A university robotics laboratory needs a child-size humanoid robot, white and friendly in outline, for research on how people respond to gestures. It stands on the laboratory floor, waves, claps, bows, bends its knees, turns its head, looks at people with two eyes, moves its mouth, and closes five fingers lightly round small objects. It need not walk freely: two cords from an overhead frame steady it, and hold it when it lifts a foot or loses power. Supply and computer stand beside it. Researchers will add small circuits of their own and want to reach them without undoing a screw.

The maker is a small prototype workshop with machine tools, welding, casting, composites and several kinds of printer. Moulders, sheet-metal firms, spring makers, circuit-board houses and component dealers are within reach.

| Item | Target or limit |
|---|---|
| Volume | 2 a year |
| Parts and materials | under USD 10,000 a robot, tooling included |
| Standing height | 1.0 to 1.3 m |
| Mass | 7 kg at most |
| Reach, shoulder to fingertip | 450 mm at least |
| Payload | 0.1 kg in each hand, held in any pose |
| Arm, hanging to overhead | within 1 s |
| Forward bow | 25° at least |
| Turn of waist; of head | 40°; 70° each way |
| Duty | one-hour sessions |
| Place | dry room, level floor, 15 to 30 °C |
| Supply | the laboratory's 18.5 V, 80 A bench unit |
| Computer | RS-485 for motion, IEEE 1394 for vision |
| Support | two 4 mm cords from above |
| Safety | one push on the robot cuts all drives; releasing it restarts nothing |

**Design reasoning**

**What standing and gesturing cost in torque**

I budget 5.9 kg for the robot, so it weighs 60 N with both payloads. The knee sets the leg drives. With 250 mm between knee and hip and the thigh leaning 30°, the weight acts 125 mm from the knee. On two legs that is 60 / 2 × 0.125 = 3.75 N m a knee, and on one leg 7.5 N m for a moment.

I count half of a bus servo's stall torque as lasting, and a third of a hobby servo's. A 6.3 N m servo then lasts at 3.15 and loses. The 10.4 N m class lasts at 5.2 and takes the one-legged moment, so it drives legs and waist pitch.

**Four axes a leg, because the cords are there**

A walking leg wants six axes. Four more servos of 153 g add 0.6 kg and the dearest bought parts in the robot, for a gait nobody asked for. I keep hip turn, hip pitch, knee and ankle. Waist, arms, neck and jaw bring the total to 21 servos.

Stacked up, 39.5 mm to the ankle, 254 to the knee, 250 to the hip, 37 to the pelvis, 120.5 to the torso, 287 to the neck's tilt axis and 179 to the crown make 1,167 mm.

**Shells that carry the load**

A metal skeleton under thin skins adds a second set of pieces. I let the shells carry the load and join them with short frames at the servos. There are 27 different shell and hand pieces. At two robots a year, moulds for them would use up the cost limit, so they are printed in ABS. Walls are 5 mm on the torso, 4 on the legs, 3 on head, pelvis and upper arms, and 1.6 on the forearms.

Printing direction matters. The thighs lie on their flat inner side and the neck post on its back, so that layers run along the load. The shin is split and glued at a spigot, which opens its hollow for clearing supports.

The frames are metal, to stay thin. At 10.4 N m, a 28 mm wide cheek with a 16 mm slot carries about 51 MPa in 1.9 mm sheet. That is too much for printed ABS of this thickness and easy for 5052-H32 aluminium, which yields at 193. The frames are laser-cut and bent.

**Turning at hips and waist**

These three servos lie flat, horn down, and the next frame hangs on the horn. A separate bearing would relieve the servo but needs height and another housing. So far the load stays on the servo's own bearing, which has yet to prove itself.

No shell backs the webs of these frames, so they are 3.04 mm thick. At stall they see 165 MPa at the horn's edge, of the 193. The waist frame's web stands 41 mm from the pitch axis, against 35 at the hips, so that the torso can bow 30° over the servo's tail.

**Arms: light at the end**

Upper arm 190 mm, forearm 171 and hand 138.5 give a reach of 499.5 mm. With the arm level, the payload alone puts 0.98 N × 0.421 m = 0.41 N m on the shoulder; with the arm's weight I estimate 1.2. A 2.74 N m servo lasts at 1.37. It turns at 360°/s unloaded, so half a turn takes 0.5 s at best.

For elbows, wrists, neck and jaw the cost limit decides: hobby servos. On a level forearm the payload asks 0.98 × 0.231 = 0.226 N m of the elbow, and forearm and hand about 0.23 more, 0.46 in all. A plain standard servo stalls at 0.657 N m and lasts at 0.219, too little for the payload alone. A strong one in the same case stalls at 1.8 and lasts at 0.6.

At the wrist the payload asks 0.98 × 0.06 = 0.059 N m and the hand about 0.028, or 0.087 in all. A plain mini servo lasts at 0.065; a strong one stalls at 0.4 and lasts at 0.133. Neck and jaw get the same two kinds.

**Ten fingers without ten motors**

Five plain mini servos in a forearm weigh 90 g and load the elbow with about 0.075 N m, an eighth of its lasting torque. The elbow would bear that, but 275 mm from the shoulder they also raise its 1.2 N m to about 1.4, past the lasting 1.37. Shape-memory wires with their ten PTFE pulleys weigh about 13 g, so I use one 0.13 mm wire a finger. It pulls a tendon past three sprung joints.

Bending each joint 75° takes 4.15 + 2 × 2.85 = 9.85 mm of tendon. A straight wire in the 111 mm trough would have to shorten 9%, and such wire gives 3 to 4%. So it runs round two pulleys, 294 mm long, and shortens 3.4%. Its maker asks for a bend radius of 50 diameters; the 13.2 mm groove gives 51.

A holding hand puts 5 × 7.1 V × 0.32 A × 45% = 5.1 W into the forearm. Air passes from the lid's mouth to the wrist, and the controller releases the wires when a thermistor reads 60 °C.

The fingers leave an estimated 3 N mm at each knuckle, or 5 × 3 / 22 = 0.7 N at the first bones' ends, against the payload's 0.98 N. So the payload lies in the palm, under a 12 mm elastic strap that is glued to the palm's two edges. At a friction of 0.3 on both faces the strap must press with 0.98 / 0.6 = 1.6 N, which such elastic gives at a small stretch.

**A head that nods on a small spline**

The neck's pan servo is sunk in the torso's top. Its splined shaft should not carry a nodding head, so the cradle above it has a 35.7 mm rim in a 36 mm bore, 0.2 mm over a land. That seat is printed on support and then milled. Two board cameras sit 40 mm apart, close behind the eyes.

**Wires across moving joints**

Each leg and waist servo has its own RS-485 lead and fuse. The leads cross joints in open loops; a slack loop under the neck lasts for 80° of pan each way, and a turn below the torso for 45° at the waist. The arms' leads pass an eye high on the torso's rear jamb, clear of the arm. PTFE sheaths carry the tendons over the wrist, so bending it does not move the fingers.

The hobby servos draw 4 × 0.83 + 3 × 0.3 = 4.2 A at 6 V and lasting torque, and more as they start, so their converter gives 10 A. All drives draw about 39 A from the supply at lasting torque. Two feeds with 30 A fuses bring it in. A latching stop button on the back drops two relays, which hold themselves; only a separate start button pulls them in again.

**Building it and getting back in**

The waist servo goes onto the pelvis first. Each finished leg then slides in from behind, its horn along a slot, and the cover closes the pelvis. Torso bottom, back, shoulder servos, top, head and arms follow.

The shoulder ledges belong wholly to the back, so the chest comes off with ten screws while the arms stay on. Behind the chest's magnetic hatch sits a breadboard for the researchers.

**Check against the brief**

- Volume: met; no piece needs a mould.
- Cost: not costed. Printed shells, four-axis legs and hobby servos serve it. All parts and materials, the nine 10.4 N m servos first, are to be priced before release.
- Height: met, 1,167 mm. Reach: met, 499.5 mm.
- Mass: 5.9 kg by estimate, to be tested on a scale.
- Payload in any pose: missed. The arms hold it, with 1.2 N m of 1.37 at the shoulder, 0.46 of 0.6 at the elbow and 0.087 of 0.133 at the wrist, and the strap keeps it in the palm. But a full bow with it held out ahead asks an estimated 6.1 N m of the waist, against 5.2 lasting. A spring must take 2 N m off the waist in that bow: 6.1 − 2 = 4.1 lies a fifth under 5.2, which allows for my guesses. Its place between pelvis and torso is still open.
- Arm within 1 s: to be tested under load.
- Bow: met, 30°. The head then asks an estimated 0.28 N m of its nod servo, which lasts at 0.6. Waist: met, 45° each way. Head: met, 80° each way.
- Clap: met in range; an elbow folded 45° brings the wrist 171 × sin 45° = 121 mm in, to the middle. Wave, knees and mouth: met in range, with 130° at the elbow, 90° at the knee and 20° at the jaw.
- One-hour sessions: to be tested; the lasting torques are my assumption.
- Room temperature: to be tested, chiefly the forearms at 30 °C.
- Supply: met at lasting load. With everything stalled, about 77 A overloads the two 30 A fuses, so the host must cap the servos' torque; the cap is still to be set.
- Computer: both links pass one 15-pole data inlet; IEEE 1394 at full speed through it is to be tested.
- Cords: they fit, through 5 mm eyes 124 mm apart, but a safe fall into them is missed. Each cord needs a shock absorber that gives only in a fall; its force and travel are to be worked out for the strength of the ABS eyes and the slack that bent knees and a bow take, and a sudden drop is to be tested. Two cam tensioners for 4 mm cord must go into the box. With them the operator draws both cords taut before a foot is lifted, for a slack cord steadies nothing.
- Stop: met while both relays open. One that welds shut keeps its feed live, so each feed needs a second relay in series. No joint has a brake, so the robot sags into its cords.
- Circuits without undoing a screw: met, through the hatch.

Other weak spots stay open. The waist turn's bearing sees an estimated 2.4 N m of tilt in a full bow with the arms hanging, and more with them held out; a hip turn's sees about 60 × 0.055 = 3.3 N m sideways on one leg. Whether they last is to be tested; if not, they need separate bearings. The head nods its full 30° only facing forward with the mouth shut; otherwise the chin meets the torso, so the host must limit the nod. A finger that closes on something hard overloads its wire, for there is no spring in series, and the wires' life is untested. So closing on hard small objects is missed: each tendon needs a spring that yields first, and its force and its room in the forearm are to be worked out. Soft objects are to be tried, for closing alone takes an estimated 1.7 N of the wire's 2.19.

The model that follows doesn't have the cords' absorbers and tensioners, the waist's spring, the tendons' springs and the second relays yet. All of them hold up its release.

design.py (build123d, millimetres) builds the pieces and their assembly, and ends with product, the parts list, where each made piece names the folder of its shop programs. Its other words: bodies: what moves as one, the first standing still; joins: how the copies of a body hold; joints: a tree, each at 0 in the pose drawn; stops: copies that meet at the end of a range; couples: gears, screws, belts and cables; springs: their two ends; cables: drawn only; order: each copy with the way it comes from, and how far; show: about six seconds of the product at work; yearly: how many are made in a year; spec: the ratings, loads, sizes and flows of such a product; drives: what moves each axis; tools: tool points with their payload. Part 1 of 3:

FILE: design.py
"""A child-size research humanoid: printed ABS shells on 21 servos, with fingers bent by shape-memory wire."""

import math
from collections import defaultdict, namedtuple
from functools import cache

from build123d import *


SIDES = {1: "left", -1: "right"}
SHIN_LEAN, THIGH_LEAN = 22, 21
SHOULDER_PITCH = 180
SPREAD = {1: 63.5, -1: 119.5}
ELBOW = {1: 31.5, -1: -15}
WRIST = {1: 4, -1: 12}

# ---------------------------------------------------------------- skeleton
ANKLE_Z, SHIN, THIGH = 39.5, 254, 250
KNEE_X, HIP_X = 41, 55
SHOULDER_X, SHOULDER_Z = 121, 204
UPPER_ARM, FOREARM = 190, 171
TILT_Z = 287

# ---------------------------------------------------------------- fits and fasteners
PLAY = 0.3  # round servo cases and between printed pieces that move
SLIP = 0.2  # lips and spigots
LEAD_IN = 0.6  # at the mouths of pockets
PINHOLE = 2.5  # the small plain holes in the shells
CLEAR = {2: 2.4, 2.2: 2.6, 2.5: 2.8, 2.9: 3.4, 3: 3.4}
PILOT = {2.2: 1.7, 2.9: 2.3}
SPOT = {2: 4.6, 2.2: 4.8, 2.5: 5.4, 2.9: 6.2, 3: 6.4}
PITCH = {2: 0.4, 2.5: 0.45, 3: 0.5}
INSERT_D, INSERT_L = 4, 4
CLINCH_HOLE, CLINCH_D, CLINCH_H = 4.2, 6.3, 1.5
MAGNET_D, MAGNET_H = 6, 3

# ---------------------------------------------------------------- bus servos: Dynamixel EX-106+, RX-64 and RX-28 faces
SHEET, BEND_R = 1.9, 2
Bus = namedtuple("Bus", "name width nose tail half face horn circle thread rows end reach band sheet bend", defaults=(SHEET, BEND_R))
LEG = Bus("Leg", 40.2, 13, 52.1, 20, 26, 28, 22, 2.5, (8, 30), 11, 35, 28)
WAIST = Bus("Waist", 40.2, 13, 48.1, 17.5, 23.5, 28, 22, 2.5, (8, 30), 11, 35, 28)
SHOULDER = Bus("Shoulder", 35.6, 11.3, 39.3, 15, 20.5, 22, 16, 2, (6, 23), 8.5, 34, 24)
# A frame that hangs on a turn horn has no shell behind its web, which the pitch servo twists: at its stall 90 MPa, 165 at the horn's edge, of 193.
HIP_FRAME = LEG._replace(name="Hip", sheet=3.04, bend=4)
WAIST_FRAME = HIP_FRAME._replace(name="Waist", reach=41)  # taller, so that the torso bows 30 degrees over the servo's tail
LUG_INSET, LUG_DEPTH, HORN_T = 2.8, 6, 3.3
SHAFT_D, HUB_D, HUB_BORE = 8, 10, 2.6
PORT_X, PORT_Y, PORT_DEPTH = 6.5, -20, 4  # two keyed four-pin sockets on the idler face

# ---------------------------------------------------------------- aluminium frames
FRAME_SLIP = 0.05
STAND = 9.2  # web to the lug screws
LUG_EDGE, LUG_ROUND, WING, WING_EDGE = 4.5, 2, 5, 4.5
WEB_HOLES = (18, 8)
NUT_HOLES = (11.5, 10)
FRAME_EYE = 8
CHEEK_SLOTS = {"Leg": [(11.5, 16, 5), (18.5, 8, 3)], "Hip": [(16.5, 16, 4)], "Waist": [(16.5, 16, 4), (23.5, 8, 3.2)], "Shoulder": [(11.5, 11, 4), (19, 8, 3)]}  # height over the web, length, width
FRAME_SPIGOT = 1.6  # of thigh and shin, in the eye of the web

# ---------------------------------------------------------------- hobby servos: standard (48 x 10 lugs, 25-tooth spline) and mini
Hobby = namedtuple("Hobby", "name width nose tail below above lug ear holes top spline teeth thread screw arm horn high plate fork")
STANDARD = Hobby("Standard", 20, 10, 30.5, 27, 9.5, 2.5, 7.5, ((-5, 14), (5, 14), (-5, -34), (5, -34)), 15.5, 5.9, 25, 3, 2.9, 11, 10, 5.5, 2, 25)
MINI = Hobby("Mini", 13, 6.5, 21.5, 19, 6, 2, 6.5, ((0, 10), (0, -25)), 12, 4.8, 21, 2, 2.2, 7.5, 7.5, 4.5, 1.5, 19.5)
CHEEK, END_PLAY = 6.5, 0.5
SPLINE_GRIP, HORN_FLOOR, HORN_END, HORN_WALL = 3.5, 1, 2.8, 1.5  # stock horns, 5.5 and 4.5 high, lie sunk in the cheeks
DISC_D, DISC_CIRCLE = 25, 19  # the stock disc horn under the neck
BUSH_D, BUSH_L, FLANGE_D, FLANGE_T, BUSH_PLAY = 6, 7.2, 9, 1, 0.3
LEAD_WAY, LEAD_GROOVE = (5, 10.5), 1.2  # passes a three-pin plug; takes the flat lead while the case goes in

# ---------------------------------------------------------------- foot, shin and thigh
FOOT_T, FOOT_EDGE, SOLE_GRIP = 19, 4, 8
SOLE_POCKETS, SOLE_CELL, SOLE_SKIN = [(-130, 3), (-103, 3), (-76, 3), (-50, 3), (15, 2)], (18, 23), 4  # y and number across
FOOT_PLAN = [(-33, 38, 22), (-37.5, -90, 300), (-37.5, -152, 13), (37.5, -152, 20), (37.5, -90, 300), (33, 38, 22)]  # x, y, corner radius
LEG_WALL, PAD = 4, 13
SHIN_ROWS = [(35, -25, 25, -27, 27, 2.4), (80, -27, 27, -29, 30, 2.4), (130, -29, 29, -32, 35, 2.4), (185, -32, 32, -35, 38, 2.5), (228, -34, 34, -36, 36, 2.6)]  # z, x0, x1, y0, y1, fullness
SHIN_SEAM, SPIGOT, SPIGOT_WALL = 122, 10, 2.4
SHIN_WINDOW = [(-17, 201), (19, 201), (12, 134), (-8, 134)]
THIGH_INNER, THIGH_DEPTH, THIGH_TOP, THIGH_EDGE = -32, 72, 235, 5
THIGH_BULGE = [(34, 35), (51, 80), (63, 130), (67, 178), (60, 235)]
THIGH_WINDOWS = [(56, 178), (197, 227)]
THIGH_WINDOW_W = 44
THIGH_PINHOLES = [(-20, 54), (20, 54)]
THIGH_SLOT, THIGH_SLOT_PITCH, THIGH_SLOT_Z = (6, 2), 9, 212
PLUG_WAY = (14, 9)  # passes a four-pin plug beside another lead

# ---------------------------------------------------------------- pelvis
PELVIS_H, PELVIS_DEPTH, PELVIS_WALL, PELVIS_EDGE = 66, 75, 3, 2
PELVIS_SIDE = [(75, 0), (78, 12), (85, 28), (93, 42), (95, 52), (92, 62), (83, 66)]
NOTCH_W, NOTCH_Z = 60, 51
NOTCH_SWING = NOTCH_W / 2 + 2.2  # to the floor of the pockets for the waist's horn screws
HORN_PROUD = 2  # of a turn servo's horn under its floor
ROOF_GRIP, RIB_T = 4, 5.2
PELVIS_SCREW_Z = (14, 34)
COVER_SCREW = (83, 52)
LOOM_WAY = (35, 52, 23)  # x0, x1 and y0 of the notch that the leads of a leg are laid in

# ---------------------------------------------------------------- torso
TORSO_W, TORSO_H, TORSO_WALL, TORSO_R = 174, 272, 5, 34
TORSO_BASE, TORSO_FLARE = (70.5, 58), (0.05, 0.037)  # half width and half depth at the bottom, and their growth with height
TRAY_SEAM, CAP_SEAM, CAP_BREAK, CAP_INSET, TRAY_ROUND, CAP_ROUND = 58, 250, 259, 15, 14, 12
LIP_H, LIP_T, HEAD_SINK = 12, 7, 2.5
WINDOW_W, WINDOW_TOP, JAMB, JAMB_Z = 68, 253, 5, 163
TRAY_RIB = [(22, 4), (46, 4), (55, 14), (56, 52), (49, 52), (22, 11)]
RIB_X, LEDGE_X, LEDGE_T = 22, 42, 10
HATCH_W, HATCH_Z, HATCH_GAP = 82, (82, 211), 0.8
HATCH_PULL, HATCH_NIB, CHEST_PINHOLE_Z = (3.5, 5), (6, 2), 220  # the pull's diameter and distance from the edge; the nib's width and height
POST_X, POST_Z = 25, (76, 224)
LEAD_GUIDE, LEAD_GUIDE_AT, LEAD_GUIDE_WALL = (6.5, 20), ((79, 85), 222), 2  # the slot, its x and its height: high on the rear jamb, where the arm never comes
TOP_SCREW_X, SIDE_SCREW_Y, TAB_Z = 42, 7, (110, 138)
CAP_WINDOW = ((16, 56), (11, 42))
CORD_X, CORD_D = 62, 5
BOARD_SIZE, BOARD_T, BOARD_SPACER, BREAD_SPACER = (80, 157), 1.6, 10, 25
TRAY_WAY, TRAY_WAY_AT, TRAY_SINK = (20, 14), (36, 31), 1  # slots for the leads of waist and legs; seats of the turn servo's screws
Panel = namedtuple("Panel", "thread pitch nut pad")  # what is screwed through the back: its thread, its nut's flats and its pad's diameter
INLET, STOP, START = Panel(21, 1, 25, 30), Panel(16, 1, 19, 24), Panel(12, 0.75, 14, 18)
INLET_Z, PAD_X, PAD_Z, START_Z, PAD_WALL, NUT_T = 36, 53, 122, 88, 2, 3

# ---------------------------------------------------------------- arm; z runs toward the hand, x toward the side it folds to
ARM_WALL = 3
ARM_ROWS = [(39, -36, 30.5, -29, 29, 2.4), (82, -30, 30, -26, 26, 2.3), (115, -23, 27, -24, 24, 2.3), (145, -20, 23, -26, 26, 2.5), (175, -19, 18, -24, 24, 2.5), (209, -15, 14, -16, 16, 2.3)]
ARM_SHELF = (132, 138)
SCOOP = [(32, 80), (20, 91), (15, 112), (13, 132)]
ARM_TIE = (8, 90)  # eyes for a loose cable tie: the leads slide, and draw the elbow's slack from the shoulder's loop
ARM_PINHOLE_Z, ARM_SEAM_X, ARM_SEAM_Z = 70, 3, (58, 130)
GROOVE = (1, 0.4)  # width and depth of the seams on upper arm and palm
ELBOW_SWING, ELBOW_CHEEK_W, ELBOW_NOSE = 22, 28, 16
FOREARM_WALL, FOREARM_RIB = 1.6, 1.2
FOREARM_ROWS = [(24, -13, 13, -34, 34, 3.5), (40, -14.8, 14.8, -34, 34, 3.5), (99, -12, 12, -31.5, 31.5, 3.5), (157, -9.2, 9.2, -27.5, 27.5, 3.5)]
BAY, SEAM_X, STRAP_W, FOREARM_PINHOLE_Z = (27, 138), 3, 10, 100
LID_MOUTH, LID_SCREW_Z = (50, 50, 15), 90  # the mouth's width, end and corner radius
LID_SEAT, LID_POST, LID_TABS = (-10.4, -8), 5, ((58, 29.8), (120, 26.2))  # x of the screw's head and of the post's foot; its diameter; z and y of the tabs
LANES, LANE, DUCT_Y = (-11, -5, 5, 11, 17), 6, -14.5  # a rib parts the bare wires from the cables
FENCES, FENCE_X, FENCE_Z = (-8.5, 7.5, 13.5), 9.2, 70  # y, top and start of the ribs that part neighbouring wires
WIRE_D, WIRE_L = 0.13, 294  # the shape-memory wire, between its crimps
GROOVE_D = 13.2  # a pulley's root: the wire's maker asks a bend radius of 50 diameters at least
PULLEY_RIM, PULLEY_W, PULLEY_BORE, GROOVE_R = 15.2, 3.6, 1.1, 1.5  # one round groove, which a slack wire slides back into
PULLEY_ASIDE = -2.5  # of the wrist's row from the lanes, so that the tendons pass between its pulleys
TONGUE_GAP, COMB_T, COMB_SLIT = 0.6, 1.4, 2  # a keeper's tongue over the wire; the comb that leads the wire in
KEEPER_X, GUIDE_CHANNEL = (2.4, 8.5), 1  # the keepers' tops at wrist and elbow; the depth of each wire's way under the bridge
WIRE_X, CRIMP_X, AXLE_D, AXLE_L, SADDLE = -7.2, 7.3, 1, 40, 6
ANCHOR_Z, ANCHOR_L, ANCHOR_T, ANCHOR_SET = 47, 6.5, 0.5, 3  # the slot sets a finger, and takes up what the wire stretches
ANCHOR_ASIDE = 2  # from its lane, so that a driver passes the wire
CRIMP_Z, CRIMP_D, CRIMP_L, GUIDE_X, GUIDE_SLIT = 114.5, 1.6, 6, (5, 7.8), 1.2
FEED_Z, TIE_Z, PLUG_Z, PLUG_SIZE, THERMISTOR_X, THERMISTOR_Z = 60, 58, 64, (18, 5, 14), -3, 94
STROKE = 10  # 3.4% of the wire between the crimps; to bend 75 degrees a knuckle takes 4.15 of tendon, the other joints 2.85
SEAT_D, SEAT_L, SEAT_LIP, TENDON_HOLE = 1.8, 3.8, 1.2, 1  # a sheath's socket, and the lip with the tendon's hole that its end bears on

# ---------------------------------------------------------------- hand
PALM_ROWS = [(16, -9, 9, -27, 27, 4), (36, -9.5, 9.5, -32, 32, 4), (58, -8, 8, -33, 33, 4), (79, -6.2, 6.2, -30.8, 30.8, 4)]
PALM_WALL, PALM_BAND = 1.4, (24, 1)  # the band's end and height
PALM_STRAP, PALM_STRAP_T = (50, 62), 1  # the strap's edges, between thumb and knuckles, and its thickness
PALM_HEEL = (34, 32, 8)  # width, end and corner radius of the notch that the sheaths rise through when the hand bends back
WRIST_CHEEK_W, WRIST_NOSE = 16, 12.5
KNUCKLES = (77.5, 82.5, 80, 74.5)  # from the index on; the arch lets each finger's own pin pass its neighbour
FINGER_W, FINGER_BACK, FINGER_PITCH, FINGER_EDGE = 14, 4.5, 15.5, 0.3
LONG_BONE, SHORT_BONE, TIP_BONE, TIP_ROUND, TIP_T = 22, 18, 16, 5, 4
BONE_SKIN, BONE_WALL, POST_SIZE, GUSSET = 0.9, 1.3, (3.4, 1.6), 3.5  # the bones are open channels, light enough for the springs to lift
PIN_D, PIN_SEAT, PIN_RUN, LEG_HOLE, LINER_D, EYE_D, KNOT_HOLE = 1.5, 1.55, 1.6, 1.2, 1.5, 4.2, 0.7
PALM_END = 5  # behind each knuckle's pin
# A finger joint: the tendon's distance from the pin, its eyes behind and before the pin, and the spring's wire, radius, turns, pitch and free angle.
# The two eyes meet just past the full bend, and stop it.
Joint = namedtuple("Joint", "off behind before wire radius turns pitch free")
KNUCKLE = Joint(2.6, 4.05, 2.2, 0.3, 1.2, 20, 0.32, 230)  # 2.2 N mm straight and 2.9 bent, on an arm that grows from 2.6 to 3.4
FINGER_JOINT = Joint(1.5, 3, 2.2, 0.25, 1.05, 20, 0.27, 270)  # 1.4 N mm straight and 1.8 bent, on an arm that grows from 1.5 to 2.6
# The polyethylene tendon slides only on PTFE (friction 0.05): pulleys and sheath pass 82% of the wire's pull. With the pins dry (0.3), the knuckle
# starts first, at 1.15 N of the wire's 2.19, the middle joint at 1.45 and the tip at 1.55; against the finger's weight closing takes 1.7 N, and 2 N
# at a friction of 0.08. That leaves 3 N mm at each knuckle to grasp with. Opening leaves 0.63 N (47 MPa), which stretches the cold wire by its stroke.
SPRING_LEG, LEG_REST = 8, (6.5, 7.8)
THUMB_AT, THUMB_OUT, THUMB_IN, THUMB_ROOT = (3, 41, 39), 58, 14, 20
THUMB_SEAT_L = 11  # the socket of the thumb's sheath runs through its root
FINGER_BEND = 75

# ---------------------------------------------------------------- neck and head; z from the tilt axis
CRADLE_D, CRADLE_FLOOR = 36, 9
CRADLE_PLAY = 0.2  # over the land that takes a nod off the pan servo's spline
YOKE_Z, YOKE_FRONT, YOKE_HALF, POST_W, POST_Y, POST_WALL = (20, 27), -6.5, 12, 24, (-3, 18), 3
HEAD_WALL, HEAD_SEAM = 3, -10
FACE_PINHOLES = [(-40, 52), (-14, 68)]
HEAD_ROWS = [(15, -6, 6, -62, -46, 2), (17, -17, 17, -70, -30, 2), (22, -24, 24, -73, -18, 2), (30, -32, 32, -73, -8, 2), (42, -40, 40, -74, 0, 2.1), (58, -46, 46, -74, 8, 2.2), (72, -49, 49, -74, 18, 2.3), (88, -51, 51, -76, 27, 2.3), (108, -52, 52, -81, 33, 2.3), (128, -51, 51, -82, 34, 2.3), (148, -45, 45, -78, 27, 2.2), (163, -35, 35, -68, 14, 2.1), (173, -22, 22, -53, -2, 2), (178, -9, 9, -38, -17, 2), (179, -3, 3, -31, -24, 2)]
EYE_X, EYE_Z, EYE_SIZE = 20, 87, (20, 10)
FEATURES = [(0, 61, 6.5, 6.5, 8), (0, 73, 5, 13, 4.5), (8, 58, 4.5, 4, 2.5), (20, 88, 12, 8, -4.5), (20, 101, 15, 5, 1.5), (0, 46, 13, 3.5, 3), (0, 38, 11, 3.5, 2.6), (27, 64, 12, 12, 2), (0, 23, 12, 6, 1.5)]  # nose, bridge, nostrils, eye sockets, brows, lips, cheeks, chin: x, z, half width, half height, rise
MOUTH_LINE, MOUTH_GAP = [(-95, 42), (-62, 42), (-38, 44), (-16, 50)], 0.8
JAW_AXIS, JAW_REAR, JAW_OPEN = (-23, 63), [(-16, 34), (-27, 10)], 20
SKULL_BASE, RIM_LAND = [(HEAD_SEAM, 59), (40, 75)], 1.2
CHASSIS_T, CHASSIS_W, CHASSIS_Z = 7, 86, (82, 136)
CHASSIS_SCREWS, SKULL_SCREW, SKULL_GRIP = [(39, 92), (38, 118)], (22, 129), 3.5
CAMERA_Y, CAMERA_SIZE, CAMERA_HOLE = -47, (25, 40), 16.5
LENS_D, LENS_L = 14, 19  # the lens lies in a seat close behind the eye, which leaves its 62 x 48 degrees free

X, Y, Z = Vector(1, 0, 0), Vector(0, 1, 0), Vector(0, 0, 1)
CUT = Mode.SUBTRACT
FAR = 300


# ================================================================ features that many pieces share
def at(origin, z=Z, x=None):
    """A place whose z points the given way."""
    return Location(Plane(origin=origin, x_dir=x, z_dir=z))


def both(half):
    return -half, half


def corners(x, y):
    return [(i * x, j * y) for i in (-1, 1) for j in (-1, 1)]


def within(place, places):
    return [place * p for p in places]


def block(xs, ys, zs, mode=Mode.ADD):
    with Locations(Pos(sum(xs) / 2, sum(ys) / 2, sum(zs) / 2)):
        Box(*(abs(b - a) for a, b in (xs, ys, zs)), mode=mode)


def rounds(places, d, z0, z1, mode=Mode.ADD):
    """A cylinder from z0 to z1 at each place."""
    with Locations(*[p * Pos(0, 0, (z0 + z1) / 2) for p in places]):
        Cylinder(d / 2, abs(z1 - z0), mode=mode)


def holes(places, d, z0, z1):
    rounds(places, d, z0, z1, CUT)


def lead_in(places, d, size=0.4):
    """Countersinks the mouth of a hole of diameter d."""
    with Locations(*within_each(places, Pos(0, 0, -size))):
        Cone(d / 2, d / 2 + size, size, align=(Align.CENTER, Align.CENTER, Align.MIN), mode=CUT)


def mouth(xs, ys, z, way=1):
    """Chamfers the mouth, at height z, of a square pocket that opens that way."""
    with Locations(Pos(sum(xs) / 2, sum(ys) / 2, z - way * LEAD_IN) * Rot(90 - 90 * way, 0, 0)):
        add(extrude(outline(ring_of((xs[1] - xs[0]) / 2, (ys[1] - ys[0]) / 2)), amount=LEAD_IN, taper=-45, mode=Mode.PRIVATE), mode=CUT)


def within_each(places, shift):
    return [p * shift for p in places]


def screw_seats(places, d, grip, sink=0):
    """Clearance holes under screw heads, which lie sink below the surface."""
    holes(places, CLEAR[d], -grip - 0.5, 0.5)
    if sink:
        holes(places, SPOT[d], 0, sink)


def pilots(places, d, length):
    holes(places, PILOT[d], -length - 1, 0)


def outline(points, plane=Plane.XY):
    """A polygon on the plane; a third number rounds that corner."""
    with BuildSketch(plane) as sketch:
        turn = sum(a[0] * b[1] - b[0] * a[1] for a, b in zip(points, [*points[1:], points[0]]))
        Polygon(*[p[:2] for p in points[::1 if turn > 0 else -1]], align=None)
        for x, y, radius in (p for p in points if len(p) > 2):
            fillet(sketch.vertices().sort_by_distance((x, y, 0))[0], radius)
    return sketch.sketch


def plug_ways(places, depth, size=PLUG_WAY):
    """Slots for bus leads and their plugs, from each place along its z."""
    for place in places:
        extrude(place * outline([(x, y, 3) for x, y in ring_of(size[0] / 2, size[1] / 2)]), amount=depth, mode=CUT)


def even(rows, count):
    """Rows at even steps along curves that pass through the given ones without overshoot."""
    steps = [math.hypot(b[0] - a[0], max(abs(v - u) for u, v in zip(a[1:5], b[1:5]))) for a, b in zip(rows, rows[1:])]
    rates = [[(v - u) / h for u, v in zip(a, b)] for a, b, h in zip(rows, rows[1:], steps)]
    slopes = [rates[0], *([2 * p * q / (p + q) if p * q > 0 else 0 for p, q in zip(a, b)] for a, b in zip(rates, rates[1:])), rates[-1]]
    out = []
    for i in range(count):
        s, k = i * sum(steps) / (count - 1), 0
        while k < len(steps) - 1 and s > steps[k]:
            s, k = s - steps[k], k + 1
        t, h = s / steps[k], steps[k]
        out.append([(1 + 2 * t) * (1 - t) ** 2 * a + t * (1 - t) ** 2 * h * p + t * t * (3 - 2 * t) * b + t * t * (t - 1) * h * q for a, b, p, q in zip(rows[k], rows[k + 1], slopes[k], slopes[k + 1])])
    return out


def section(z, x0, x1, y0, y1, fullness, relief=None):
    """A closed curve at height z: fullness 2 is an ellipse, 4 nearly square. relief(x, z) raises its front."""
    count, points = 56 if relief else 24, []
    for k in range(count):
        turn = 2 * math.pi * k / count
        turn += 0.6 * math.sin(turn) if relief else 0
        u, v = -math.sin(turn), math.cos(turn)
        r = (abs(u) ** fullness + abs(v) ** fullness) ** (-1 / fullness)
        x, y = (x0 + x1 + (x1 - x0) * r * u) / 2, (y0 + y1 + (y1 - y0) * r * v) / 2
        points.append(Vector(x, y - (relief(x, z) * min(-2 * v, 1) if relief and v < 0 else 0), z))
    return Wire([Edge.make_spline(points, periodic=True, parameters=list(range(count + 1)))])


def lofted(rows, wall=0, span=None, count=12, relief=None):
    """The solid through the rows; with a wall, the room inside it; span keeps what lies between two heights."""
    solid = Solid.make_loft([section(z, x0 + wall, x1 - wall, y0 + wall, y1 - wall, n, relief) for z, x0, x1, y0, y1, n in even(rows, count)])
    return (solid & slab(*span)).solids()[0] if span else solid


def slab(z0, z1):
    return Solid.make_box(2 * FAR, 2 * FAR, z1 - z0, Plane((-FAR, -FAR, z0)))


def mirrored(piece, plane=Plane.YZ):
    with BuildPart() as part:
        add(mirror(piece, plane, mode=Mode.PRIVATE))
    return part.part


HERE = [Location()]
FLIP = Rot(0, 180, 0)


# ================================================================ standard parts
SCREW_HEADS = {("ISO4762", 2): (3.8, 2), ("ISO4762", 2.5): (4.5, 2.5), ("ISO7380", 2.5): (4.7, 1.5), ("ISO7045", 2): (4, 1.6), ("ISO7045", 3): (5.6, 2.4), ("TAPPING", 2.2): (4.2, 1.8), ("TAPPING", 2.9): (5.5, 2.4)}
HEX_KEYS = {("ISO4762", 2): 1.5, ("ISO4762", 2.5): 2, ("ISO7380", 2.5): 1.5}


@cache
def make_screw(kind, d, length):
    head, high = SCREW_HEADS[kind, d]
    point = (0.1 * d, 0.8 * d) if kind == "TAPPING" else (0.38 * d, 0.12 * d)
    crown = 0.1 * high if kind == "ISO4762" else 0.55 * high
    with BuildPart() as screw:
        profile = [(0, -length), (point[0], -length), (d / 2, point[1] - length), (d / 2, 0), (head / 2, 0), (head / 2, high, crown), (0, high)]
        revolve(outline(profile, Plane.XZ), Axis.Z)
        with BuildSketch(Plane.XY.offset(high)):
            if (kind, d) in HEX_KEYS:
                RegularPolygon(HEX_KEYS[kind, d] / 2, 6, major_radius=False)
            else:
                Rectangle(0.5 * head, 0.2 * d)
                Rectangle(0.2 * d, 0.5 * head)
        extrude(amount=-0.55 * high, mode=CUT)
    return screw.part


def make_ring(d, bore, z0, z1):
    with BuildPart() as ring:
        rounds(HERE, d, z0, z1)
        if bore:
            holes(HERE, bore, z0, z1)
    return ring.part


def make_clinch_nut():
    with BuildPart() as nut:
        rounds(HERE, CLINCH_D, 0, CLINCH_H)
        rounds(HERE, CLINCH_HOLE, -0.9, 0)
        holes(HERE, 3, -1, CLINCH_H)
    return nut.part


def make_pin(d, length):
    with BuildPart() as pin:
        rounds(HERE, d, 0, length)
        chamfer(pin.edges().filter_by(GeomType.CIRCLE), d / 10)
    return pin.part


def make_spacer(length):
    with BuildPart() as spacer:
        with BuildSketch():
            RegularPolygon(5.5 / 2, 6, major_radius=False)
            Circle(1.5, mode=CUT)
        extrude(amount=length)
    return spacer.part


# ================================================================ bus servos: z is the output axis, the case runs toward -y
def side_lugs(s, side):
    return [(side * (s.width / 2 - LUG_INSET), -row) for row in s.rows]


def tail_lugs(s):
    return [(x, LUG_INSET - s.tail) for x in both(s.end)]


def lug_places(s):
    spots = side_lugs(s, 1) + side_lugs(s, -1) + tail_lugs(s)
    return [at((x, y, face * s.half), face * Z) for x, y in spots for face in (1, -1)]


def horn_places(s, z=0, count=None):
    """The screws in a horn: eight in a large one, four in a small one."""
    count = count or (4 if s is SHOULDER else 8)
    return [Rot(0, 0, 45 + k * 360 / count) * Pos(s.circle / 2, 0, z) for k in range(count)]


def make_bus_case(s):
    w, cut = s.width / 2, 0.4 * s.nose
    with BuildPart() as case:
        plan = [(-w, -s.tail, 3), (w, -s.tail, 3), (w, s.nose - cut), (w - cut, s.nose), (cut - w, s.nose), (-w, s.nose - cut)]
        extrude(outline(plan), amount=s.half, both=True)
        with Locations(*[Pos(x, 0, z) for x, z in corners(w, s.half - 8)]):  # seams of the two lids
            block(both(0.5), (-s.tail, s.nose), both(0.4), CUT)
        with Locations(*[Pos(0, y, z) for y in (-s.tail, s.nose) for z in both(s.half - 8)]):
            block(both(w), both(0.5), both(0.4), CUT)
        rounds(HERE, 2 * s.nose - 2, s.half, s.face - HORN_T - 0.2)
        holes(HERE, SHAFT_D + 0.1, s.half - 8, s.face)
        holes(lug_places(s), 2.5, -LUG_DEPTH, 0)
        holes(HERE, 3, -s.half, LUG_DEPTH - s.half)
        with Locations(*[Pos(x, PORT_Y, -s.half) for x in both(PORT_X)]):
            block(both(5.5), both(2.2), (0, PORT_DEPTH), CUT)
            block(both(1.5), (-3.2, 0), (0, PORT_DEPTH), CUT)
    return case.part


def make_bus_horn(s):
    with BuildPart() as horn:
        rounds(HERE, s.horn, s.face - HORN_T, s.face)
        chamfer(horn.edges().sort_by(Axis.Z)[-1], 0.4)
        rounds(HERE, SHAFT_D, s.half - 7.9, s.face - HORN_T)
        holes(horn_places(s, s.face, 8), s.thread, -HORN_T, 0)
        holes(HERE, 5, s.face - 1.5, s.face)
    return horn.part


def make_idler_hub(s):
    with BuildPart() as hub:
        rounds(HERE, HUB_D, s.half, s.face)
        screw_seats([Pos(0, 0, s.face - HUB_BORE)], 3, s.face - s.half, HUB_BORE)
    return hub.part


def make_idler_disc(s):
    with BuildPart() as disc:
        rounds(HERE, s.horn, s.face - HORN_T, s.face)
        chamfer(disc.edges().sort_by(Axis.Z)[-1], 0.4)
        rounds(HERE, HUB_D + 3, s.half + 0.3, s.face - HORN_T)
        holes(HERE, HUB_D + 0.06, s.half, s.face)
        holes(horn_places(s, s.face, 8), s.thread, -HORN_T, 0)
    return disc.part


# ================================================================ hobby servos: z is the output axis, z = 0 the middle of the fork
def spline_top(s):
    return s.fork - END_PLAY


def lug_plane(s):
    return spline_top(s) - s.top


def lug_screws(s):
    return [Pos(x, y, lug_plane(s) + s.lug) for x, y in s.holes]


def horn_top(s):
    return spline_top(s) - SPLINE_GRIP + s.high


def horn_reach(s):
    """From the axis to the end of the pads that a horn is screwed to."""
    return s.arm + HORN_END + SLIP + HORN_WALL


def horn_screws(s):
    return [Pos(0, y, horn_top(s)) for y in both(s.arm)]


def disc_screws():
    return [Rot(0, 0, 45 + 90 * k) * Pos(DISC_CIRCLE / 2, 0, horn_top(STANDARD) - STANDARD.plate) * FLIP for k in range(4)]


def lead_exit(s):
    return 0, -s.tail, lug_plane(s) - s.below + 4


def spline(s, play=0):
    radii = [s.spline / 2 + play - 0.3 * (k % 2) for k in range(2 * s.teeth)]
    return outline([(r * math.cos(k * math.pi / s.teeth), r * math.sin(k * math.pi / s.teeth)) for k, r in enumerate(radii)], Plane.XY.offset(spline_top(s)))


def make_hobby_case(s):
    w, z = s.width / 2, lug_plane(s)
    with BuildPart() as case:
        block(both(w), (-s.tail, s.nose), (z - s.below, z + s.above))
        fillet(case.edges().filter_by(Axis.Z), 1.5)
        block(both(w - 1), (-s.tail - s.ear, s.nose + s.ear), (z, z + s.lug))
        rounds(HERE, s.width - 4, z + s.above, spline_top(s) - SPLINE_GRIP - 0.3)
        screw_seats(lug_screws(s), s.screw, s.lug)
        holes(HERE, s.spline + 0.06, z, s.fork)
        holes([at(lead_exit(s), -Y)], 3, -2, 0)
    return case.part


def make_hobby_shaft(s):
    with BuildPart() as shaft:
        rounds(HERE, s.spline, lug_plane(s) + 0.1, spline_top(s) - SPLINE_GRIP)
        extrude(spline(s), amount=-SPLINE_GRIP)
        holes(HERE, s.thread, spline_top(s) - 6, spline_top(s))
    return shaft.part


def horn_plan(s, z, play=0):
    with BuildSketch(Plane.XY.offset(z)) as plan:
        SlotOverall(2 * (s.arm + HORN_END + play), s.horn + 2 * play, rotation=90)
    return plan.sketch


def make_hobby_horn(s, disc=False):
    top = horn_top(s)
    with BuildPart() as horn:
        if disc:
            rounds(HERE, DISC_D, top - s.plate, top)
        else:
            extrude(horn_plan(s, top), amount=-s.plate)
        rounds(HERE, s.horn - 0.5, top - s.high, top - s.plate)
        extrude(spline(s, 0.02), amount=-SPLINE_GRIP, mode=CUT)
        screw_seats([Pos(0, 0, spline_top(s) + HORN_FLOOR)], s.thread, HORN_FLOOR, s.plate)
        screw_seats(disc_screws() if disc else horn_screws(s), 2.2, s.plate)
    return horn.part


def mount_block(s):
    """The seat of a hobby servo: two posts for its lugs, and a back plate for the pivot."""
    w, nose = s.width / 2, s.nose + s.ear
    plan = [(-w, -s.tail - s.ear), (w, -s.tail - s.ear), (w, nose, 0.3 * w), (-w, nose, 0.3 * w)]
    with BuildPart() as mount:
        extrude(outline(plan, Plane.XY.offset(lug_plane(s))), amount=-lug_plane(s) - spline_top(s))
    return mount.part


def cut_mount(s, place, way=22):
    """Room for the servo, the way in for it, pilots, the pivot's insert and the way out for the lead, which runs on so far."""
    w, z = s.width / 2 + PLAY, lug_plane(s)
    with Locations(place):
        block(both(w), (-s.tail - PLAY, s.nose + PLAY), (z - s.below - PLAY, z), CUT)
        block(both(w), (-s.tail - s.ear - PLAY, s.nose + s.ear + PLAY), (z, 2 * s.fork), CUT)
        mouth(both(w), (-s.tail - PLAY, s.nose + PLAY), z)
        pilots(lug_screws(s), s.screw, 9.5)
        holes(HERE, INSERT_D, -spline_top(s), 0)
        floor, (wide, high) = z - s.below - PLAY, LEAD_WAY
        block(both(wide / 2), (-s.tail - s.ear - way, -s.tail), (floor, floor + high), CUT)
        block(both(wide / 2), (-s.tail - PLAY - LEAD_GROOVE, -s.tail), (floor, z), CUT)


def add_horn_seat(s, place):
    """A pocket that takes the horn's torque, on two pads inside the cheek; the gear boss slides in between them."""
    foot, floor = lug_plane(s) + s.above + END_PLAY, horn_top(s) - s.plate - FRAME_SLIP
    extrude(place * horn_plan(s, foot, SLIP + HORN_WALL), amount=s.fork - foot)
    extrude(place * horn_plan(s, floor, SLIP), amount=2 * CHEEK, mode=CUT)
    extrude(place * horn_plan(s, s.fork + CHEEK - LEAD_IN, SLIP), amount=LEAD_IN, taper=-45, mode=CUT)
    with Locations(place):
        block(both(s.horn), both(s.width / 2 - 2 + PLAY), (foot, s.fork), CUT)
    holes(within(place, horn_screws(s)), PILOT[2.2], foot - horn_top(s), 0)


def cut_pivot_eye(s, place):
    holes([place * FLIP], BUSH_D + BUSH_PLAY, s.fork - 1, s.fork + CHEEK + 1)
    lead_in([place * FLIP * Pos(0, 0, s.fork + CHEEK)], BUSH_D + BUSH_PLAY)


def make_pivot_bush():
    with BuildPart() as bush:
        bore, r = CLEAR[3] / 2, BUSH_D / 2
        profile = [(bore, 0), (r - 0.3, 0), (r, 0.3), (r, BUSH_L), (FLANGE_D / 2, BUSH_L), (FLANGE_D / 2, BUSH_L + FLANGE_T), (bore, BUSH_L + FLANGE_T)]
        revolve(outline(profile, Plane.XZ), Axis.Z)
    return bush.part


# ================================================================ aluminium frames: the web lies on z = 0, the cheeks stand at both ends of x
def channel(inner, high, length, sheet=SHEET, bend=BEND_R):
    with BuildPart() as part:
        outer = inner + sheet
        bent = [(-outer, high), (-outer, 0, bend + sheet), (outer, 0, bend + sheet), (outer, high), (inner, high), (inner, sheet, bend), (-inner, sheet, bend), (-inner, high)]
        extrude(outline(bent, Plane.XZ), amount=length / 2, both=True)
    return part.part


def web_screws():
    return [Pos(x, y, SHEET) for x, y in corners(*WEB_HOLES)]


def make_hinge_frame(s):
    inner = s.face + FRAME_SLIP
    with BuildPart() as frame:
        add(channel(inner, s.reach, s.band, s.sheet, s.bend))
        axis = at((0, 0, s.reach), X, Y)
        for x in both(inner + s.sheet / 2):
            rounds([axis], s.band, x - s.sheet / 2, x + s.sheet / 2)
        holes(within(axis, horn_places(s)), CLEAR[s.thread], -FAR, FAR)
        holes([axis, Location()], FRAME_EYE, *both(inner + s.sheet + 1))
        with BuildSketch(Plane.YZ):
            for z, length, width in CHEEK_SLOTS[s.name]:
                with Locations((0, z)):
                    SlotOverall(length, width)
        extrude(amount=FAR, both=True, mode=CUT)
        screw_seats(horn_places(s, s.sheet), s.thread, s.sheet)
        if s is LEG:
            screw_seats(web_screws(), 2.9, SHEET)
    return frame.part


def wing_half(s):
    """Half the width and half the length of a base frame's wings."""
    return s.half - BEND_R - SHEET, s.width / 2 + WING + WING_EDGE


def wing_screws(s):
    return [Pos(x, y, SHEET) for x, y in corners(wing_half(s)[0] - WING_EDGE, s.width / 2 + WING)]


def cheek_screws(s):
    return [at((side * (s.half + FRAME_SLIP + SHEET), y, STAND), side * X) for side in (1, -1) for y in both(s.end)]


def nut_places():
    return [Pos(x, y, SHEET) for x, y in corners(*NUT_HOLES)]


def lug_channel(s):
    with BuildPart() as frame:
        add(channel(s.half + FRAME_SLIP, STAND + LUG_EDGE, 2 * (s.end + LUG_EDGE)))
        fillet(frame.edges().filter_by(Axis.X).group_by(Axis.Z)[-1], LUG_ROUND)
        screw_seats(cheek_screws(s), 2.5, SHEET)
    return frame.part


def make_base_frame(s):
    with BuildPart() as frame:
        add(lug_channel(s))
        extrude(outline([(x, y, LUG_ROUND) for x, y in ring_of(*wing_half(s))]), amount=SHEET)
        screw_seats(wing_screws(s), 2.9, SHEET)
    return frame.part


def make_side_frame():
    with BuildPart() as frame:
        add(lug_channel(LEG))
        holes(nut_places(), CLINCH_HOLE, -SHEET, 0)
    return frame.part


def ring_of(x, y):
    return [(-x, -y), (x, -y), (x, y), (-x, y)]


def tail_drop(s):
    """From a servo's axis to the underside of its base frame."""
    return s.tail - LUG_INSET + STAND


def cut_base_pocket(s, place, high):
    """Room for a servo on its base frame, high up to the shell's end, with pilots for the wings' screws."""
    wide, long = wing_half(s)
    with Locations(place):
        for xs, ys in ((both(s.half + SHEET + 2.5), both(s.width / 2 + PLAY)), (both(wide + PLAY), both(long + PLAY))):
            block(xs, ys, (0, high + 1), CUT)
            mouth(xs, ys, high)
        pilots(wing_screws(s), 2.9, 13)


def frame_spigot():
    """The pilot under a shin or thigh, which enters the eye of its hinge frame."""
    with BuildPart() as spigot:
        rounds([UNDER_LINK], FRAME_EYE - SLIP, 0, FRAME_SPIGOT)
        chamfer(spigot.edges().sort_by(Axis.Z)[0], LEAD_IN)
    return spigot.part


SIDE_DROP = LEG.width / 2 - LUG_INSET + STAND
SIDE_SHIFT = sum(LEG.rows) / 2


# ================================================================ legs
FOOT_SEAT = Pos(0, -SIDE_SHIFT, ANKLE_Z - SIDE_DROP)
SHIN_SEAT = Pos(0, 0, SHIN - tail_drop(LEG))
THIGH_SEAT = Pos(HIP_X - KNEE_X, 0, THIGH - tail_drop(LEG))
UNDER_LINK = Pos(0, 0, LEG.reach) * FLIP  # a hinge frame under a shin or thigh
SHIN_CABLE, THIGH_CABLE = (0, 18.5), (-20, 21)


def nut_screws(seat):
    return [seat * p * Pos(0, 0, -SHEET - SOLE_GRIP) * FLIP for p in nut_places()]


@cache
def make_foot_left():
    with BuildPart() as foot:
        extrude(outline(FOOT_PLAN), amount=FOOT_T)
        fillet(foot.edges().group_by(Axis.Z)[-1], FOOT_EDGE)
        chamfer(foot.edges().group_by(Axis.Z)[0], 0.5)
        with Locations(FOOT_SEAT):
            pocket = both(LEG.half + SHEET + PLAY), both(LEG.end + LUG_EDGE + PLAY)
            block(*pocket, (0, FOOT_T), CUT)
            mouth(*pocket, FOOT_T - FOOT_SEAT.position.Z)
        with BuildSketch():
            for y, count in SOLE_POCKETS:
                with Locations((0, y)):
                    with GridLocations(SOLE_CELL[0] + 3, 0, count, 1):
                        RectangleRounded(*SOLE_CELL, 4)
        extrude(amount=FOOT_T - SOLE_SKIN, mode=CUT)
        screw_seats(nut_screws(FOOT_SEAT), 3, SOLE_GRIP, FOOT_T)
    return foot.part


def make_foot_right():
    return mirrored(make_foot_left())


def make_shin_lower():
    floor, screws = LEG.reach + LEG_WALL, within(UNDER_LINK, web_screws())
    relief = [(-18, LEG.reach), (-38, LEG.reach), (-38, LEG.reach + 11)]  # clears the ankle servo at full lean
    with BuildPart() as shin:
        add(lofted(SHIN_ROWS, span=(0, SHIN_SEAM)))
        with BuildPart(mode=CUT):
            add(lofted(SHIN_ROWS, LEG_WALL, (floor, FAR)))
            block(both(FAR), (-FAR, -14), (0, floor + 4), CUT)
            for x in both(WEB_HOLES[0] + 6):
                block((x - 10, x + 10), both(WEB_HOLES[1] + 4), (0, LEG.reach + PAD), CUT)
        extrude(outline(relief, Plane.YZ), amount=LEG.half + 1, both=True, mode=CUT)
        add(frame_spigot())
        pilots(screws, 2.9, 13)
        plug_ways([Pos(*SHIN_CABLE)], floor + 1)
    return shin.part


def make_shin_upper():
    top, shelf = SHIN_ROWS[-1][0], SHIN_SEAT.position.Z
    bevel = [(30, top), (45, top), (45, top - 20)]  # clears the thigh at full bend
    with BuildPart() as shin:
        add(lofted(SHIN_ROWS, span=(SHIN_SEAM, FAR)))
        add(lofted(SHIN_ROWS, LEG_WALL + SLIP, (SHIN_SEAM - SPIGOT, SHIN_SEAM + 1)))
        add(lofted(SHIN_ROWS, LEG_WALL + SLIP + SPIGOT_WALL, (0, SHIN_SEAM + 5)), mode=CUT)
        with BuildPart(mode=CUT):  # the hollow, less a bridge for the servo's frame
            add(lofted(SHIN_ROWS, LEG_WALL, (SHIN_SEAM + 4, top - LEG_WALL)))
            block(both(wing_half(LEG)[0]), both(FAR), (shelf - LEG_WALL, shelf), CUT)
            for y in both(LEG.width / 2 + 21):
                block(both(wing_half(LEG)[0]), (y - 20, y + 20), (shelf - PAD, shelf), CUT)
            block(both(FAR), (27, FAR), (top - 14, top), CUT)
        cut_base_pocket(LEG, SHIN_SEAT, top - shelf)
        for side in (1, -1):
            extrude(outline(SHIN_WINDOW, Plane.YZ.offset(side * LEG.half)), amount=side * 20, mode=CUT)
        extrude(outline(bevel, Plane.YZ), amount=FAR, both=True, mode=CUT)
    return shin.part


def thigh_plan():
    with BuildSketch(Plane.XZ) as plan:
        with BuildLine():
            Spline(*THIGH_BULGE)
            Polyline(THIGH_BULGE[-1], (THIGH_INNER, THIGH_TOP), (THIGH_INNER, LEG.reach), THIGH_BULGE[0])
        make_face()
    return plan.sketch


def thigh_room():
    """The hollow of a thigh, a wall inside its skin."""
    side = [(x - LEG_WALL * 1.05, z) for x, z in THIGH_BULGE]
    with BuildPart() as room:
        with BuildSketch(Plane.XZ):
            with BuildLine():
                Spline(*side)
                Polyline(side[-1], (THIGH_INNER + LEG_WALL, THIGH_TOP), (THIGH_INNER + LEG_WALL, LEG.reach), side[0])
            make_face()
        extrude(amount=THIGH_DEPTH / 2 - LEG_WALL, both=True)
        block(both(FAR), both(FAR), (LEG.reach + LEG_WALL, THIGH_TOP - LEG_WALL), Mode.INTERSECT)
        chamfer([e for group in (0, -1) for e in room.edges().group_by(Axis.Y)[group]], THIGH_EDGE - 2)
    return room.part


@cache
def make_thigh_left():
    shelf = THIGH_SEAT.position.Z
    with BuildPart() as thigh:
        extrude(thigh_plan(), amount=THIGH_DEPTH / 2, both=True)
        chamfer([e for group in (0, -1) for e in thigh.edges().group_by(Axis.Y)[group]], THIGH_EDGE)
        add(thigh_room(), mode=CUT)
        with BuildPart(mode=Mode.ADD):  # the servo's shelf, and bosses under it
            block(both(FAR), both(FAR), (shelf - LEG_WALL - 1, shelf))
            for y in both(THIGH_DEPTH / 2):
                block((THIGH_INNER, THIGH_SEAT.position.X + 17), (y, y - math.copysign(16, y)), (shelf - PAD, shelf))
            block((THIGH_INNER, WEB_HOLES[0] + 6), both(WEB_HOLES[1] + 6), (LEG.reach, LEG.reach + PAD))
            add(thigh_room(), mode=Mode.INTERSECT)
        cut_base_pocket(LEG, THIGH_SEAT, THIGH_TOP - shelf)
        add(frame_spigot())
        pilots(within(UNDER_LINK, web_screws()), 2.9, 13)
        with BuildSketch(Plane.YZ.offset(THIGH_INNER)):
            for z0, z1 in THIGH_WINDOWS:
                with Locations((0, (z0 + z1) / 2)):
                    RectangleRounded(THIGH_WINDOW_W, z1 - z0, 3)
        extrude(amount=LEG_WALL + 0.5, mode=CUT)
        holes([at((x, -THIGH_DEPTH / 2, z), -Y) for x, z in THIGH_PINHOLES], PINHOLE, -LEG_WALL - 1, 1)
        with BuildSketch(Plane.XZ.offset(-THIGH_DEPTH / 2)):
            with Locations((THIGH_SEAT.position.X, THIGH_SLOT_Z)):
                with GridLocations(THIGH_SLOT_PITCH, 0, 3, 1):
                    SlotOverall(*THIGH_SLOT)
        extrude(amount=LEG_WALL + 1, mode=CUT)
        plug_ways([Pos(*THIGH_CABLE, LEG.reach)], LEG_WALL + 1)
        block((THIGH_INNER + LEG_WALL + 4, -8), both(14), (shelf - PAD, FAR), CUT)  # cable way past the servo
    return thigh.part


def make_thigh_right():
    return mirrored(make_thigh_left())


# ================================================================ pelvis
HIP_SERVO_Z = LEG.face - HORN_PROUD
HIP_DROP = HORN_PROUD + LEG.reach
WAIST_SEAT = Pos(0, -SIDE_SHIFT, NOTCH_Z)
WAIST_Z = NOTCH_Z + SIDE_DROP
TORSO_Z = WAIST_Z + WAIST_FRAME.reach + HORN_PROUD
PELVIS_BACK = PELVIS_DEPTH / 2 - PELVIS_WALL
PELVIS_ROOF = HIP_SERVO_Z + LEG.half
WAIST_GRIP = 4


def hip_servo(side):
    return at((side * HIP_X, 0, HIP_SERVO_Z), -Z, side * Y)


def hip_screws(side):
    return [hip_servo(side) * Pos(x, y, -LEG.half - ROOF_GRIP) * FLIP for x, y in side_lugs(LEG, 1) + side_lugs(LEG, -1)]


def waist_screws():
    return within_each(nut_screws(WAIST_SEAT), Pos(0, 0, WAIST_GRIP - SOLE_GRIP))

PELVIS_FRONT_SCREWS = [at((0, 1 - PELVIS_DEPTH / 2, z), -Y) for z in PELVIS_SCREW_Z]
PELVIS_REAR_SCREWS = [at((x, PELVIS_DEPTH / 2, COVER_SCREW[1]), Y) for x in both(COVER_SCREW[0])]


def pelvis_plan(wall=0):
    side = [(x - wall * 1.1, min(z, PELVIS_H - wall)) for x, z in PELVIS_SIDE]
    side[-2] = (side[-2][0], side[-2][1] - wall / 2)
    with BuildSketch(Plane.XZ) as plan:
        with BuildLine():
            Spline(*side, tangents=((0.15, 1), (-1, 0)))
            Polyline(side[-1], (0, side[-1][1]), (0, 0), side[0])
        make_face()
        mirror(about=Plane.YZ)
    return plan.sketch


@cache
def pelvis_skin():
    with BuildPart() as skin:
        extrude(pelvis_plan(), amount=PELVIS_DEPTH / 2, both=True)
        chamfer([e for group in (0, -1) for e in skin.edges().group_by(Axis.Y)[group]], PELVIS_EDGE)
        block(both(NOTCH_W / 2), both(FAR), (NOTCH_Z, FAR), CUT)
        holes([at((0, 0, WAIST_Z), X)], LEG.horn + 0.5, *both(NOTCH_SWING))  # the waist's horn screws swing here
    return skin.part


def make_pelvis():
    floor = HIP_SERVO_Z - LEG.half - PLAY
    with BuildPart() as pelvis:
        add(pelvis_skin())
        block(both(FAR), (PELVIS_BACK, FAR), both(FAR), CUT)
        with BuildPart(mode=CUT):  # the room for the two hip servos, under a roof that bears on them
            extrude(pelvis_plan(PELVIS_WALL), amount=PELVIS_BACK, both=True)
            block(both(FAR), both(FAR), (-1, floor), CUT)
            block(both(NOTCH_W / 2 + PELVIS_WALL), both(FAR), (PELVIS_ROOF, FAR), CUT)
            holes(hip_screws(1) + hip_screws(-1), 10, -ROOF_GRIP, PELVIS_H)
            for x in both(COVER_SCREW[0] + 10):
                block((x - 14, x + 14), (PELVIS_BACK - 10, FAR), (COVER_SCREW[1] - 4, COVER_SCREW[1] + 4), CUT)
        for side in SIDES:
            with BuildSketch(Plane.XY.offset(-1)):  # the horn slides in along this slot
                with Locations((side * HIP_X, PELVIS_DEPTH / 2)):
                    SlotCenterToCenter(PELVIS_DEPTH, LEG.horn + 1, rotation=90)
            extrude(amount=floor + 1, mode=CUT)
            screw_seats(hip_screws(side), 2.5, ROOF_GRIP, PELVIS_H)
            block((side * NOTCH_SWING, side * (HIP_X + PORT_Y + 5)), (-13, 2), (PELVIS_ROOF, PELVIS_H), CUT)  # way for the hip servo's plug
            block((side * LOOM_WAY[0], side * LOOM_WAY[1]), (LOOM_WAY[2], FAR), (PELVIS_ROOF, PELVIS_H), CUT)
        screw_seats(waist_screws(), 3, WAIST_GRIP, NOTCH_Z)
        screw_seats(PELVIS_FRONT_SCREWS, 2.2, PELVIS_WALL, 2)
        pilots(PELVIS_REAR_SCREWS, 2.9, 9.5)
    return pelvis.part


def make_pelvis_cover():
    floor = HIP_SERVO_Z - LEG.half
    with BuildPart() as cover:
        add(pelvis_skin())
        block(both(FAR), (-FAR, PELVIS_BACK), both(FAR), CUT)
        block(both(RIB_T / 2), both(PELVIS_BACK), (floor, PELVIS_ROOF - PLAY))  # the web between the servos
        screw_seats(PELVIS_REAR_SCREWS, 2.9, PELVIS_WALL)
        pilots(PELVIS_FRONT_SCREWS, 2.2, 9.5)
    return cover.part


# ================================================================ torso
def torso_half(z, wall=0):
    return [base + flare * z - wall for base, flare in zip(TORSO_BASE, TORSO_FLARE)]


def torso_section(z, wall=0, inset=0):
    w, d = torso_half(z, wall + inset)
    with BuildSketch(Plane.XY.offset(z)) as plan:
        RectangleRounded(2 * w, 2 * d, TORSO_R - wall - inset / 2)
    return plan.sketch


def torso_band(z0, z1, wall=0):
    with BuildPart() as band:
        loft([torso_section(z, wall) for z in (z0, z1)], ruled=True)
    return band.part


def on_wall(way, across, z, depth=0):
    """A place on the torso's front, back or side, square to the wall and depth under its surface."""
    k = 0 if way.X else 1
    along = Z.cross(way)
    return at(way * torso_half(z)[k] + along * across + Z * z, way - Z * TORSO_FLARE[k], along) * Pos(0, 0, -depth)


def cap_screws(way):
    return [on_wall(way, x, CAP_SEAM - LIP_H / 2, HEAD_SINK) for x in (-TOP_SCREW_X, 0, TOP_SCREW_X)]


def tray_screws(way):
    z = TRAY_SEAM + LIP_H / 2
    return [on_wall(way, 0, z, HEAD_SINK)] + [on_wall(side * X, side * way.Y * SIDE_SCREW_Y, z, HEAD_SINK) for side in SIDES]


def post_places(way):
    """The four spacers of a board: from the middle of the wall's outside."""
    middle = on_wall(way, 0, sum(POST_Z) / 2)
    return [middle * Pos(x, y) for x, y in corners(POST_X, (POST_Z[1] - POST_Z[0]) / 2)]


TAB_SCREWS = [on_wall(side * X, -side * SIDE_SCREW_Y, z, HEAD_SINK) for side in SIDES for z in TAB_Z]
TURN_SERVO = at((0, 0, WAIST.face - HORN_PROUD), -Z, -Y)
TURN_SCREWS = [TURN_SERVO * Pos(x, y, WAIST.face - HORN_PROUD - TRAY_SINK) for x, y in side_lugs(WAIST, 1) + side_lugs(WAIST, -1)]
PITCH_SERVO_X = SHOULDER_X - SHOULDER.reach - SHOULDER.face
LEDGE_Z = SHOULDER_Z - tail_drop(SHOULDER)
HATCH = on_wall(-Y, 0, sum(HATCH_Z) / 2)
HATCH_H = HATCH_Z[1] - HATCH_Z[0]
HATCH_MAGNETS = [Pos(0, y, -TORSO_WALL) for y in both(HATCH_H / 2 - 12)]
POWER_INLET = on_wall(Y, 0, INLET_Z)
STOP_BUTTON, DATA_INLET, START_BUTTON = on_wall(Y, PAD_X, PAD_Z), on_wall(Y, -PAD_X, PAD_Z), on_wall(Y, PAD_X, START_Z)  # all stand proud of the back
SENSOR = Pos(-38, 0, TORSO_WALL + 4)
SENSOR_HOLES = [Pos(x, y, 2) for x, y in ((0, -18), (0, 18))]
TRAY_CABLES = [Pos(x, TRAY_WAY_AT[1]) for x in both(TRAY_WAY_AT[0])]
PAN_Z = TILT_Z - STANDARD.width / 2 - CRADLE_FLOOR  # top of the pan servo's spline
CRADLE_LAND = PAN_Z + END_PLAY - CRADLE_PLAY
PAN_SERVO = at((0, 0, PAN_Z - spline_top(STANDARD)), Z, -X)


def ledge_seat(side):
    return Pos(side * PITCH_SERVO_X, 0, LEDGE_Z)


def add_jambs(z0, z1):
    """The upright frame of each shoulder window."""
    for side in SIDES:
        block((side * (torso_half(JAMB_Z)[0] - 3), side * TORSO_W / 2), both(WINDOW_W / 2 + JAMB), (z0, z1))


def cut_panel_hole(place, panel):
    """The hole for an inlet or a button, and room for its nut."""
    holes([place], panel.thread + 0.4, -TORSO_WALL, 1)
    lead_in([place], panel.thread + 0.4)
    holes([place], panel.pad, -4 * TORSO_WALL, -TORSO_WALL)


def make_torso_bottom():
    with BuildPart() as tray:
        add(torso_band(0, TRAY_SEAM))
        fillet(tray.edges().group_by(Axis.Z)[0], TRAY_ROUND)
        add(torso_band(TRAY_SEAM, TRAY_SEAM + LIP_H, TORSO_WALL + SLIP))
        with BuildPart(mode=CUT) as room:
            loft([torso_section(TORSO_WALL, TORSO_WALL), torso_section(TRAY_SEAM - 10, TORSO_WALL)], ruled=True)
            fillet(room.edges().group_by(Axis.Z)[0], TRAY_ROUND - TORSO_WALL)
            loft([torso_section(TRAY_SEAM - 10, TORSO_WALL), *[torso_section(z, TORSO_WALL + LIP_T) for z in (TRAY_SEAM - 2, TRAY_SEAM + LIP_H)]], ruled=True)
        for way in (1, -1):  # ribs from the servo's seat up the walls
            for x in both(RIB_X):
                extrude(outline([(way * y, z) for y, z in TRAY_RIB], Plane.YZ.offset(x)), amount=1.5, both=True)
        with Locations(TURN_SERVO):
            block(both(WAIST.width / 2 + PLAY), (-WAIST.tail - PLAY, WAIST.nose + PLAY), both(WAIST.half), CUT)
        holes(HERE, WAIST.horn + 1, 0, TORSO_WALL)
        screw_seats(TURN_SCREWS, 2.5, TORSO_WALL, TRAY_SINK)
        rounds(within(SENSOR, SENSOR_HOLES), 6, -7, -2)
        pilots(within(SENSOR, SENSOR_HOLES), 2.2, 6.5)
        plug_ways(TRAY_CABLES, TORSO_WALL + 2, TRAY_WAY)
        cut_panel_hole(POWER_INLET, INLET)
        pilots(tray_screws(Y) + tray_screws(-Y), 2.9, 9.5)
    return tray.part


def torso_wall(way):
    """The front or back half between tray and cap, with its shoulder windows and screw seats."""
    with BuildPart() as wall:
        add(torso_band(TRAY_SEAM, CAP_SEAM))
        add_jambs(JAMB_Z, CAP_SEAM)
        add(torso_band(TRAY_SEAM - 1, CAP_SEAM + 1, TORSO_WALL), mode=CUT)
        block(both(FAR), (0, -way.Y * FAR), (0, FAR), CUT)
        block(both(FAR), both(WINDOW_W / 2), (LEDGE_Z - LEDGE_T, FAR), CUT)
        screw_seats(cap_screws(way) + tray_screws(way), 2.9, TORSO_WALL - HEAD_SINK, HEAD_SINK + 1)
        screw_seats(within_each(post_places(way), Pos(0, 0, -HEAD_SINK)), 3, TORSO_WALL - HEAD_SINK, HEAD_SINK + 1)
    return wall.part


def make_torso_front():
    with BuildPart() as front:
        add(torso_wall(-Y))
        screw_seats(TAB_SCREWS, 2.9, TORSO_WALL - HEAD_SINK, HEAD_SINK + 1)
        with Locations(HATCH):
            block(both(HATCH_W / 2), both(HATCH_H / 2), (-TORSO_WALL - 2, 1), CUT)
            for way in (1, -1):  # ledges for the hatch's magnets
                block(both(12), (way * (HATCH_H / 2 - 18), way * (HATCH_H / 2 + 6)), (-2 * TORSO_WALL, -TORSO_WALL))
                block(both(12), (way * HATCH_H / 2, way * (HATCH_H / 2 + 6)), (-TORSO_WALL, 1 - TORSO_WALL))
            holes(HATCH_MAGNETS, MAGNET_D + 0.2, -MAGNET_H, 0)
            block(both(HATCH_NIB[0] / 2 + HATCH_GAP), (-HATCH_H / 2 - HATCH_NIB[1], 0), (-TORSO_WALL, 1), CUT)
        holes([on_wall(-Y, 0, CHEST_PINHOLE_Z)], PINHOLE, -TORSO_WALL - 1, 1)
    return front.part


def lead_guide(side):
    """The eye on a shoulder window's rear jamb that the arm's leads and their plugs pass through."""
    (wide, high), ((x0, x1), z) = LEAD_GUIDE, LEAD_GUIDE_AT
    with BuildPart() as guide:
        with BuildSketch(Plane.YZ.offset(side * x0)):
            with Locations(((WINDOW_W - wide) / 2 - SLIP, z)):
                RectangleRounded(wide + 2 * LEAD_GUIDE_WALL, high + 2 * LEAD_GUIDE_WALL, 1 + LEAD_GUIDE_WALL)
                RectangleRounded(wide, high, 1, mode=CUT)
        extrude(amount=side * (x1 - x0))
    return guide.part
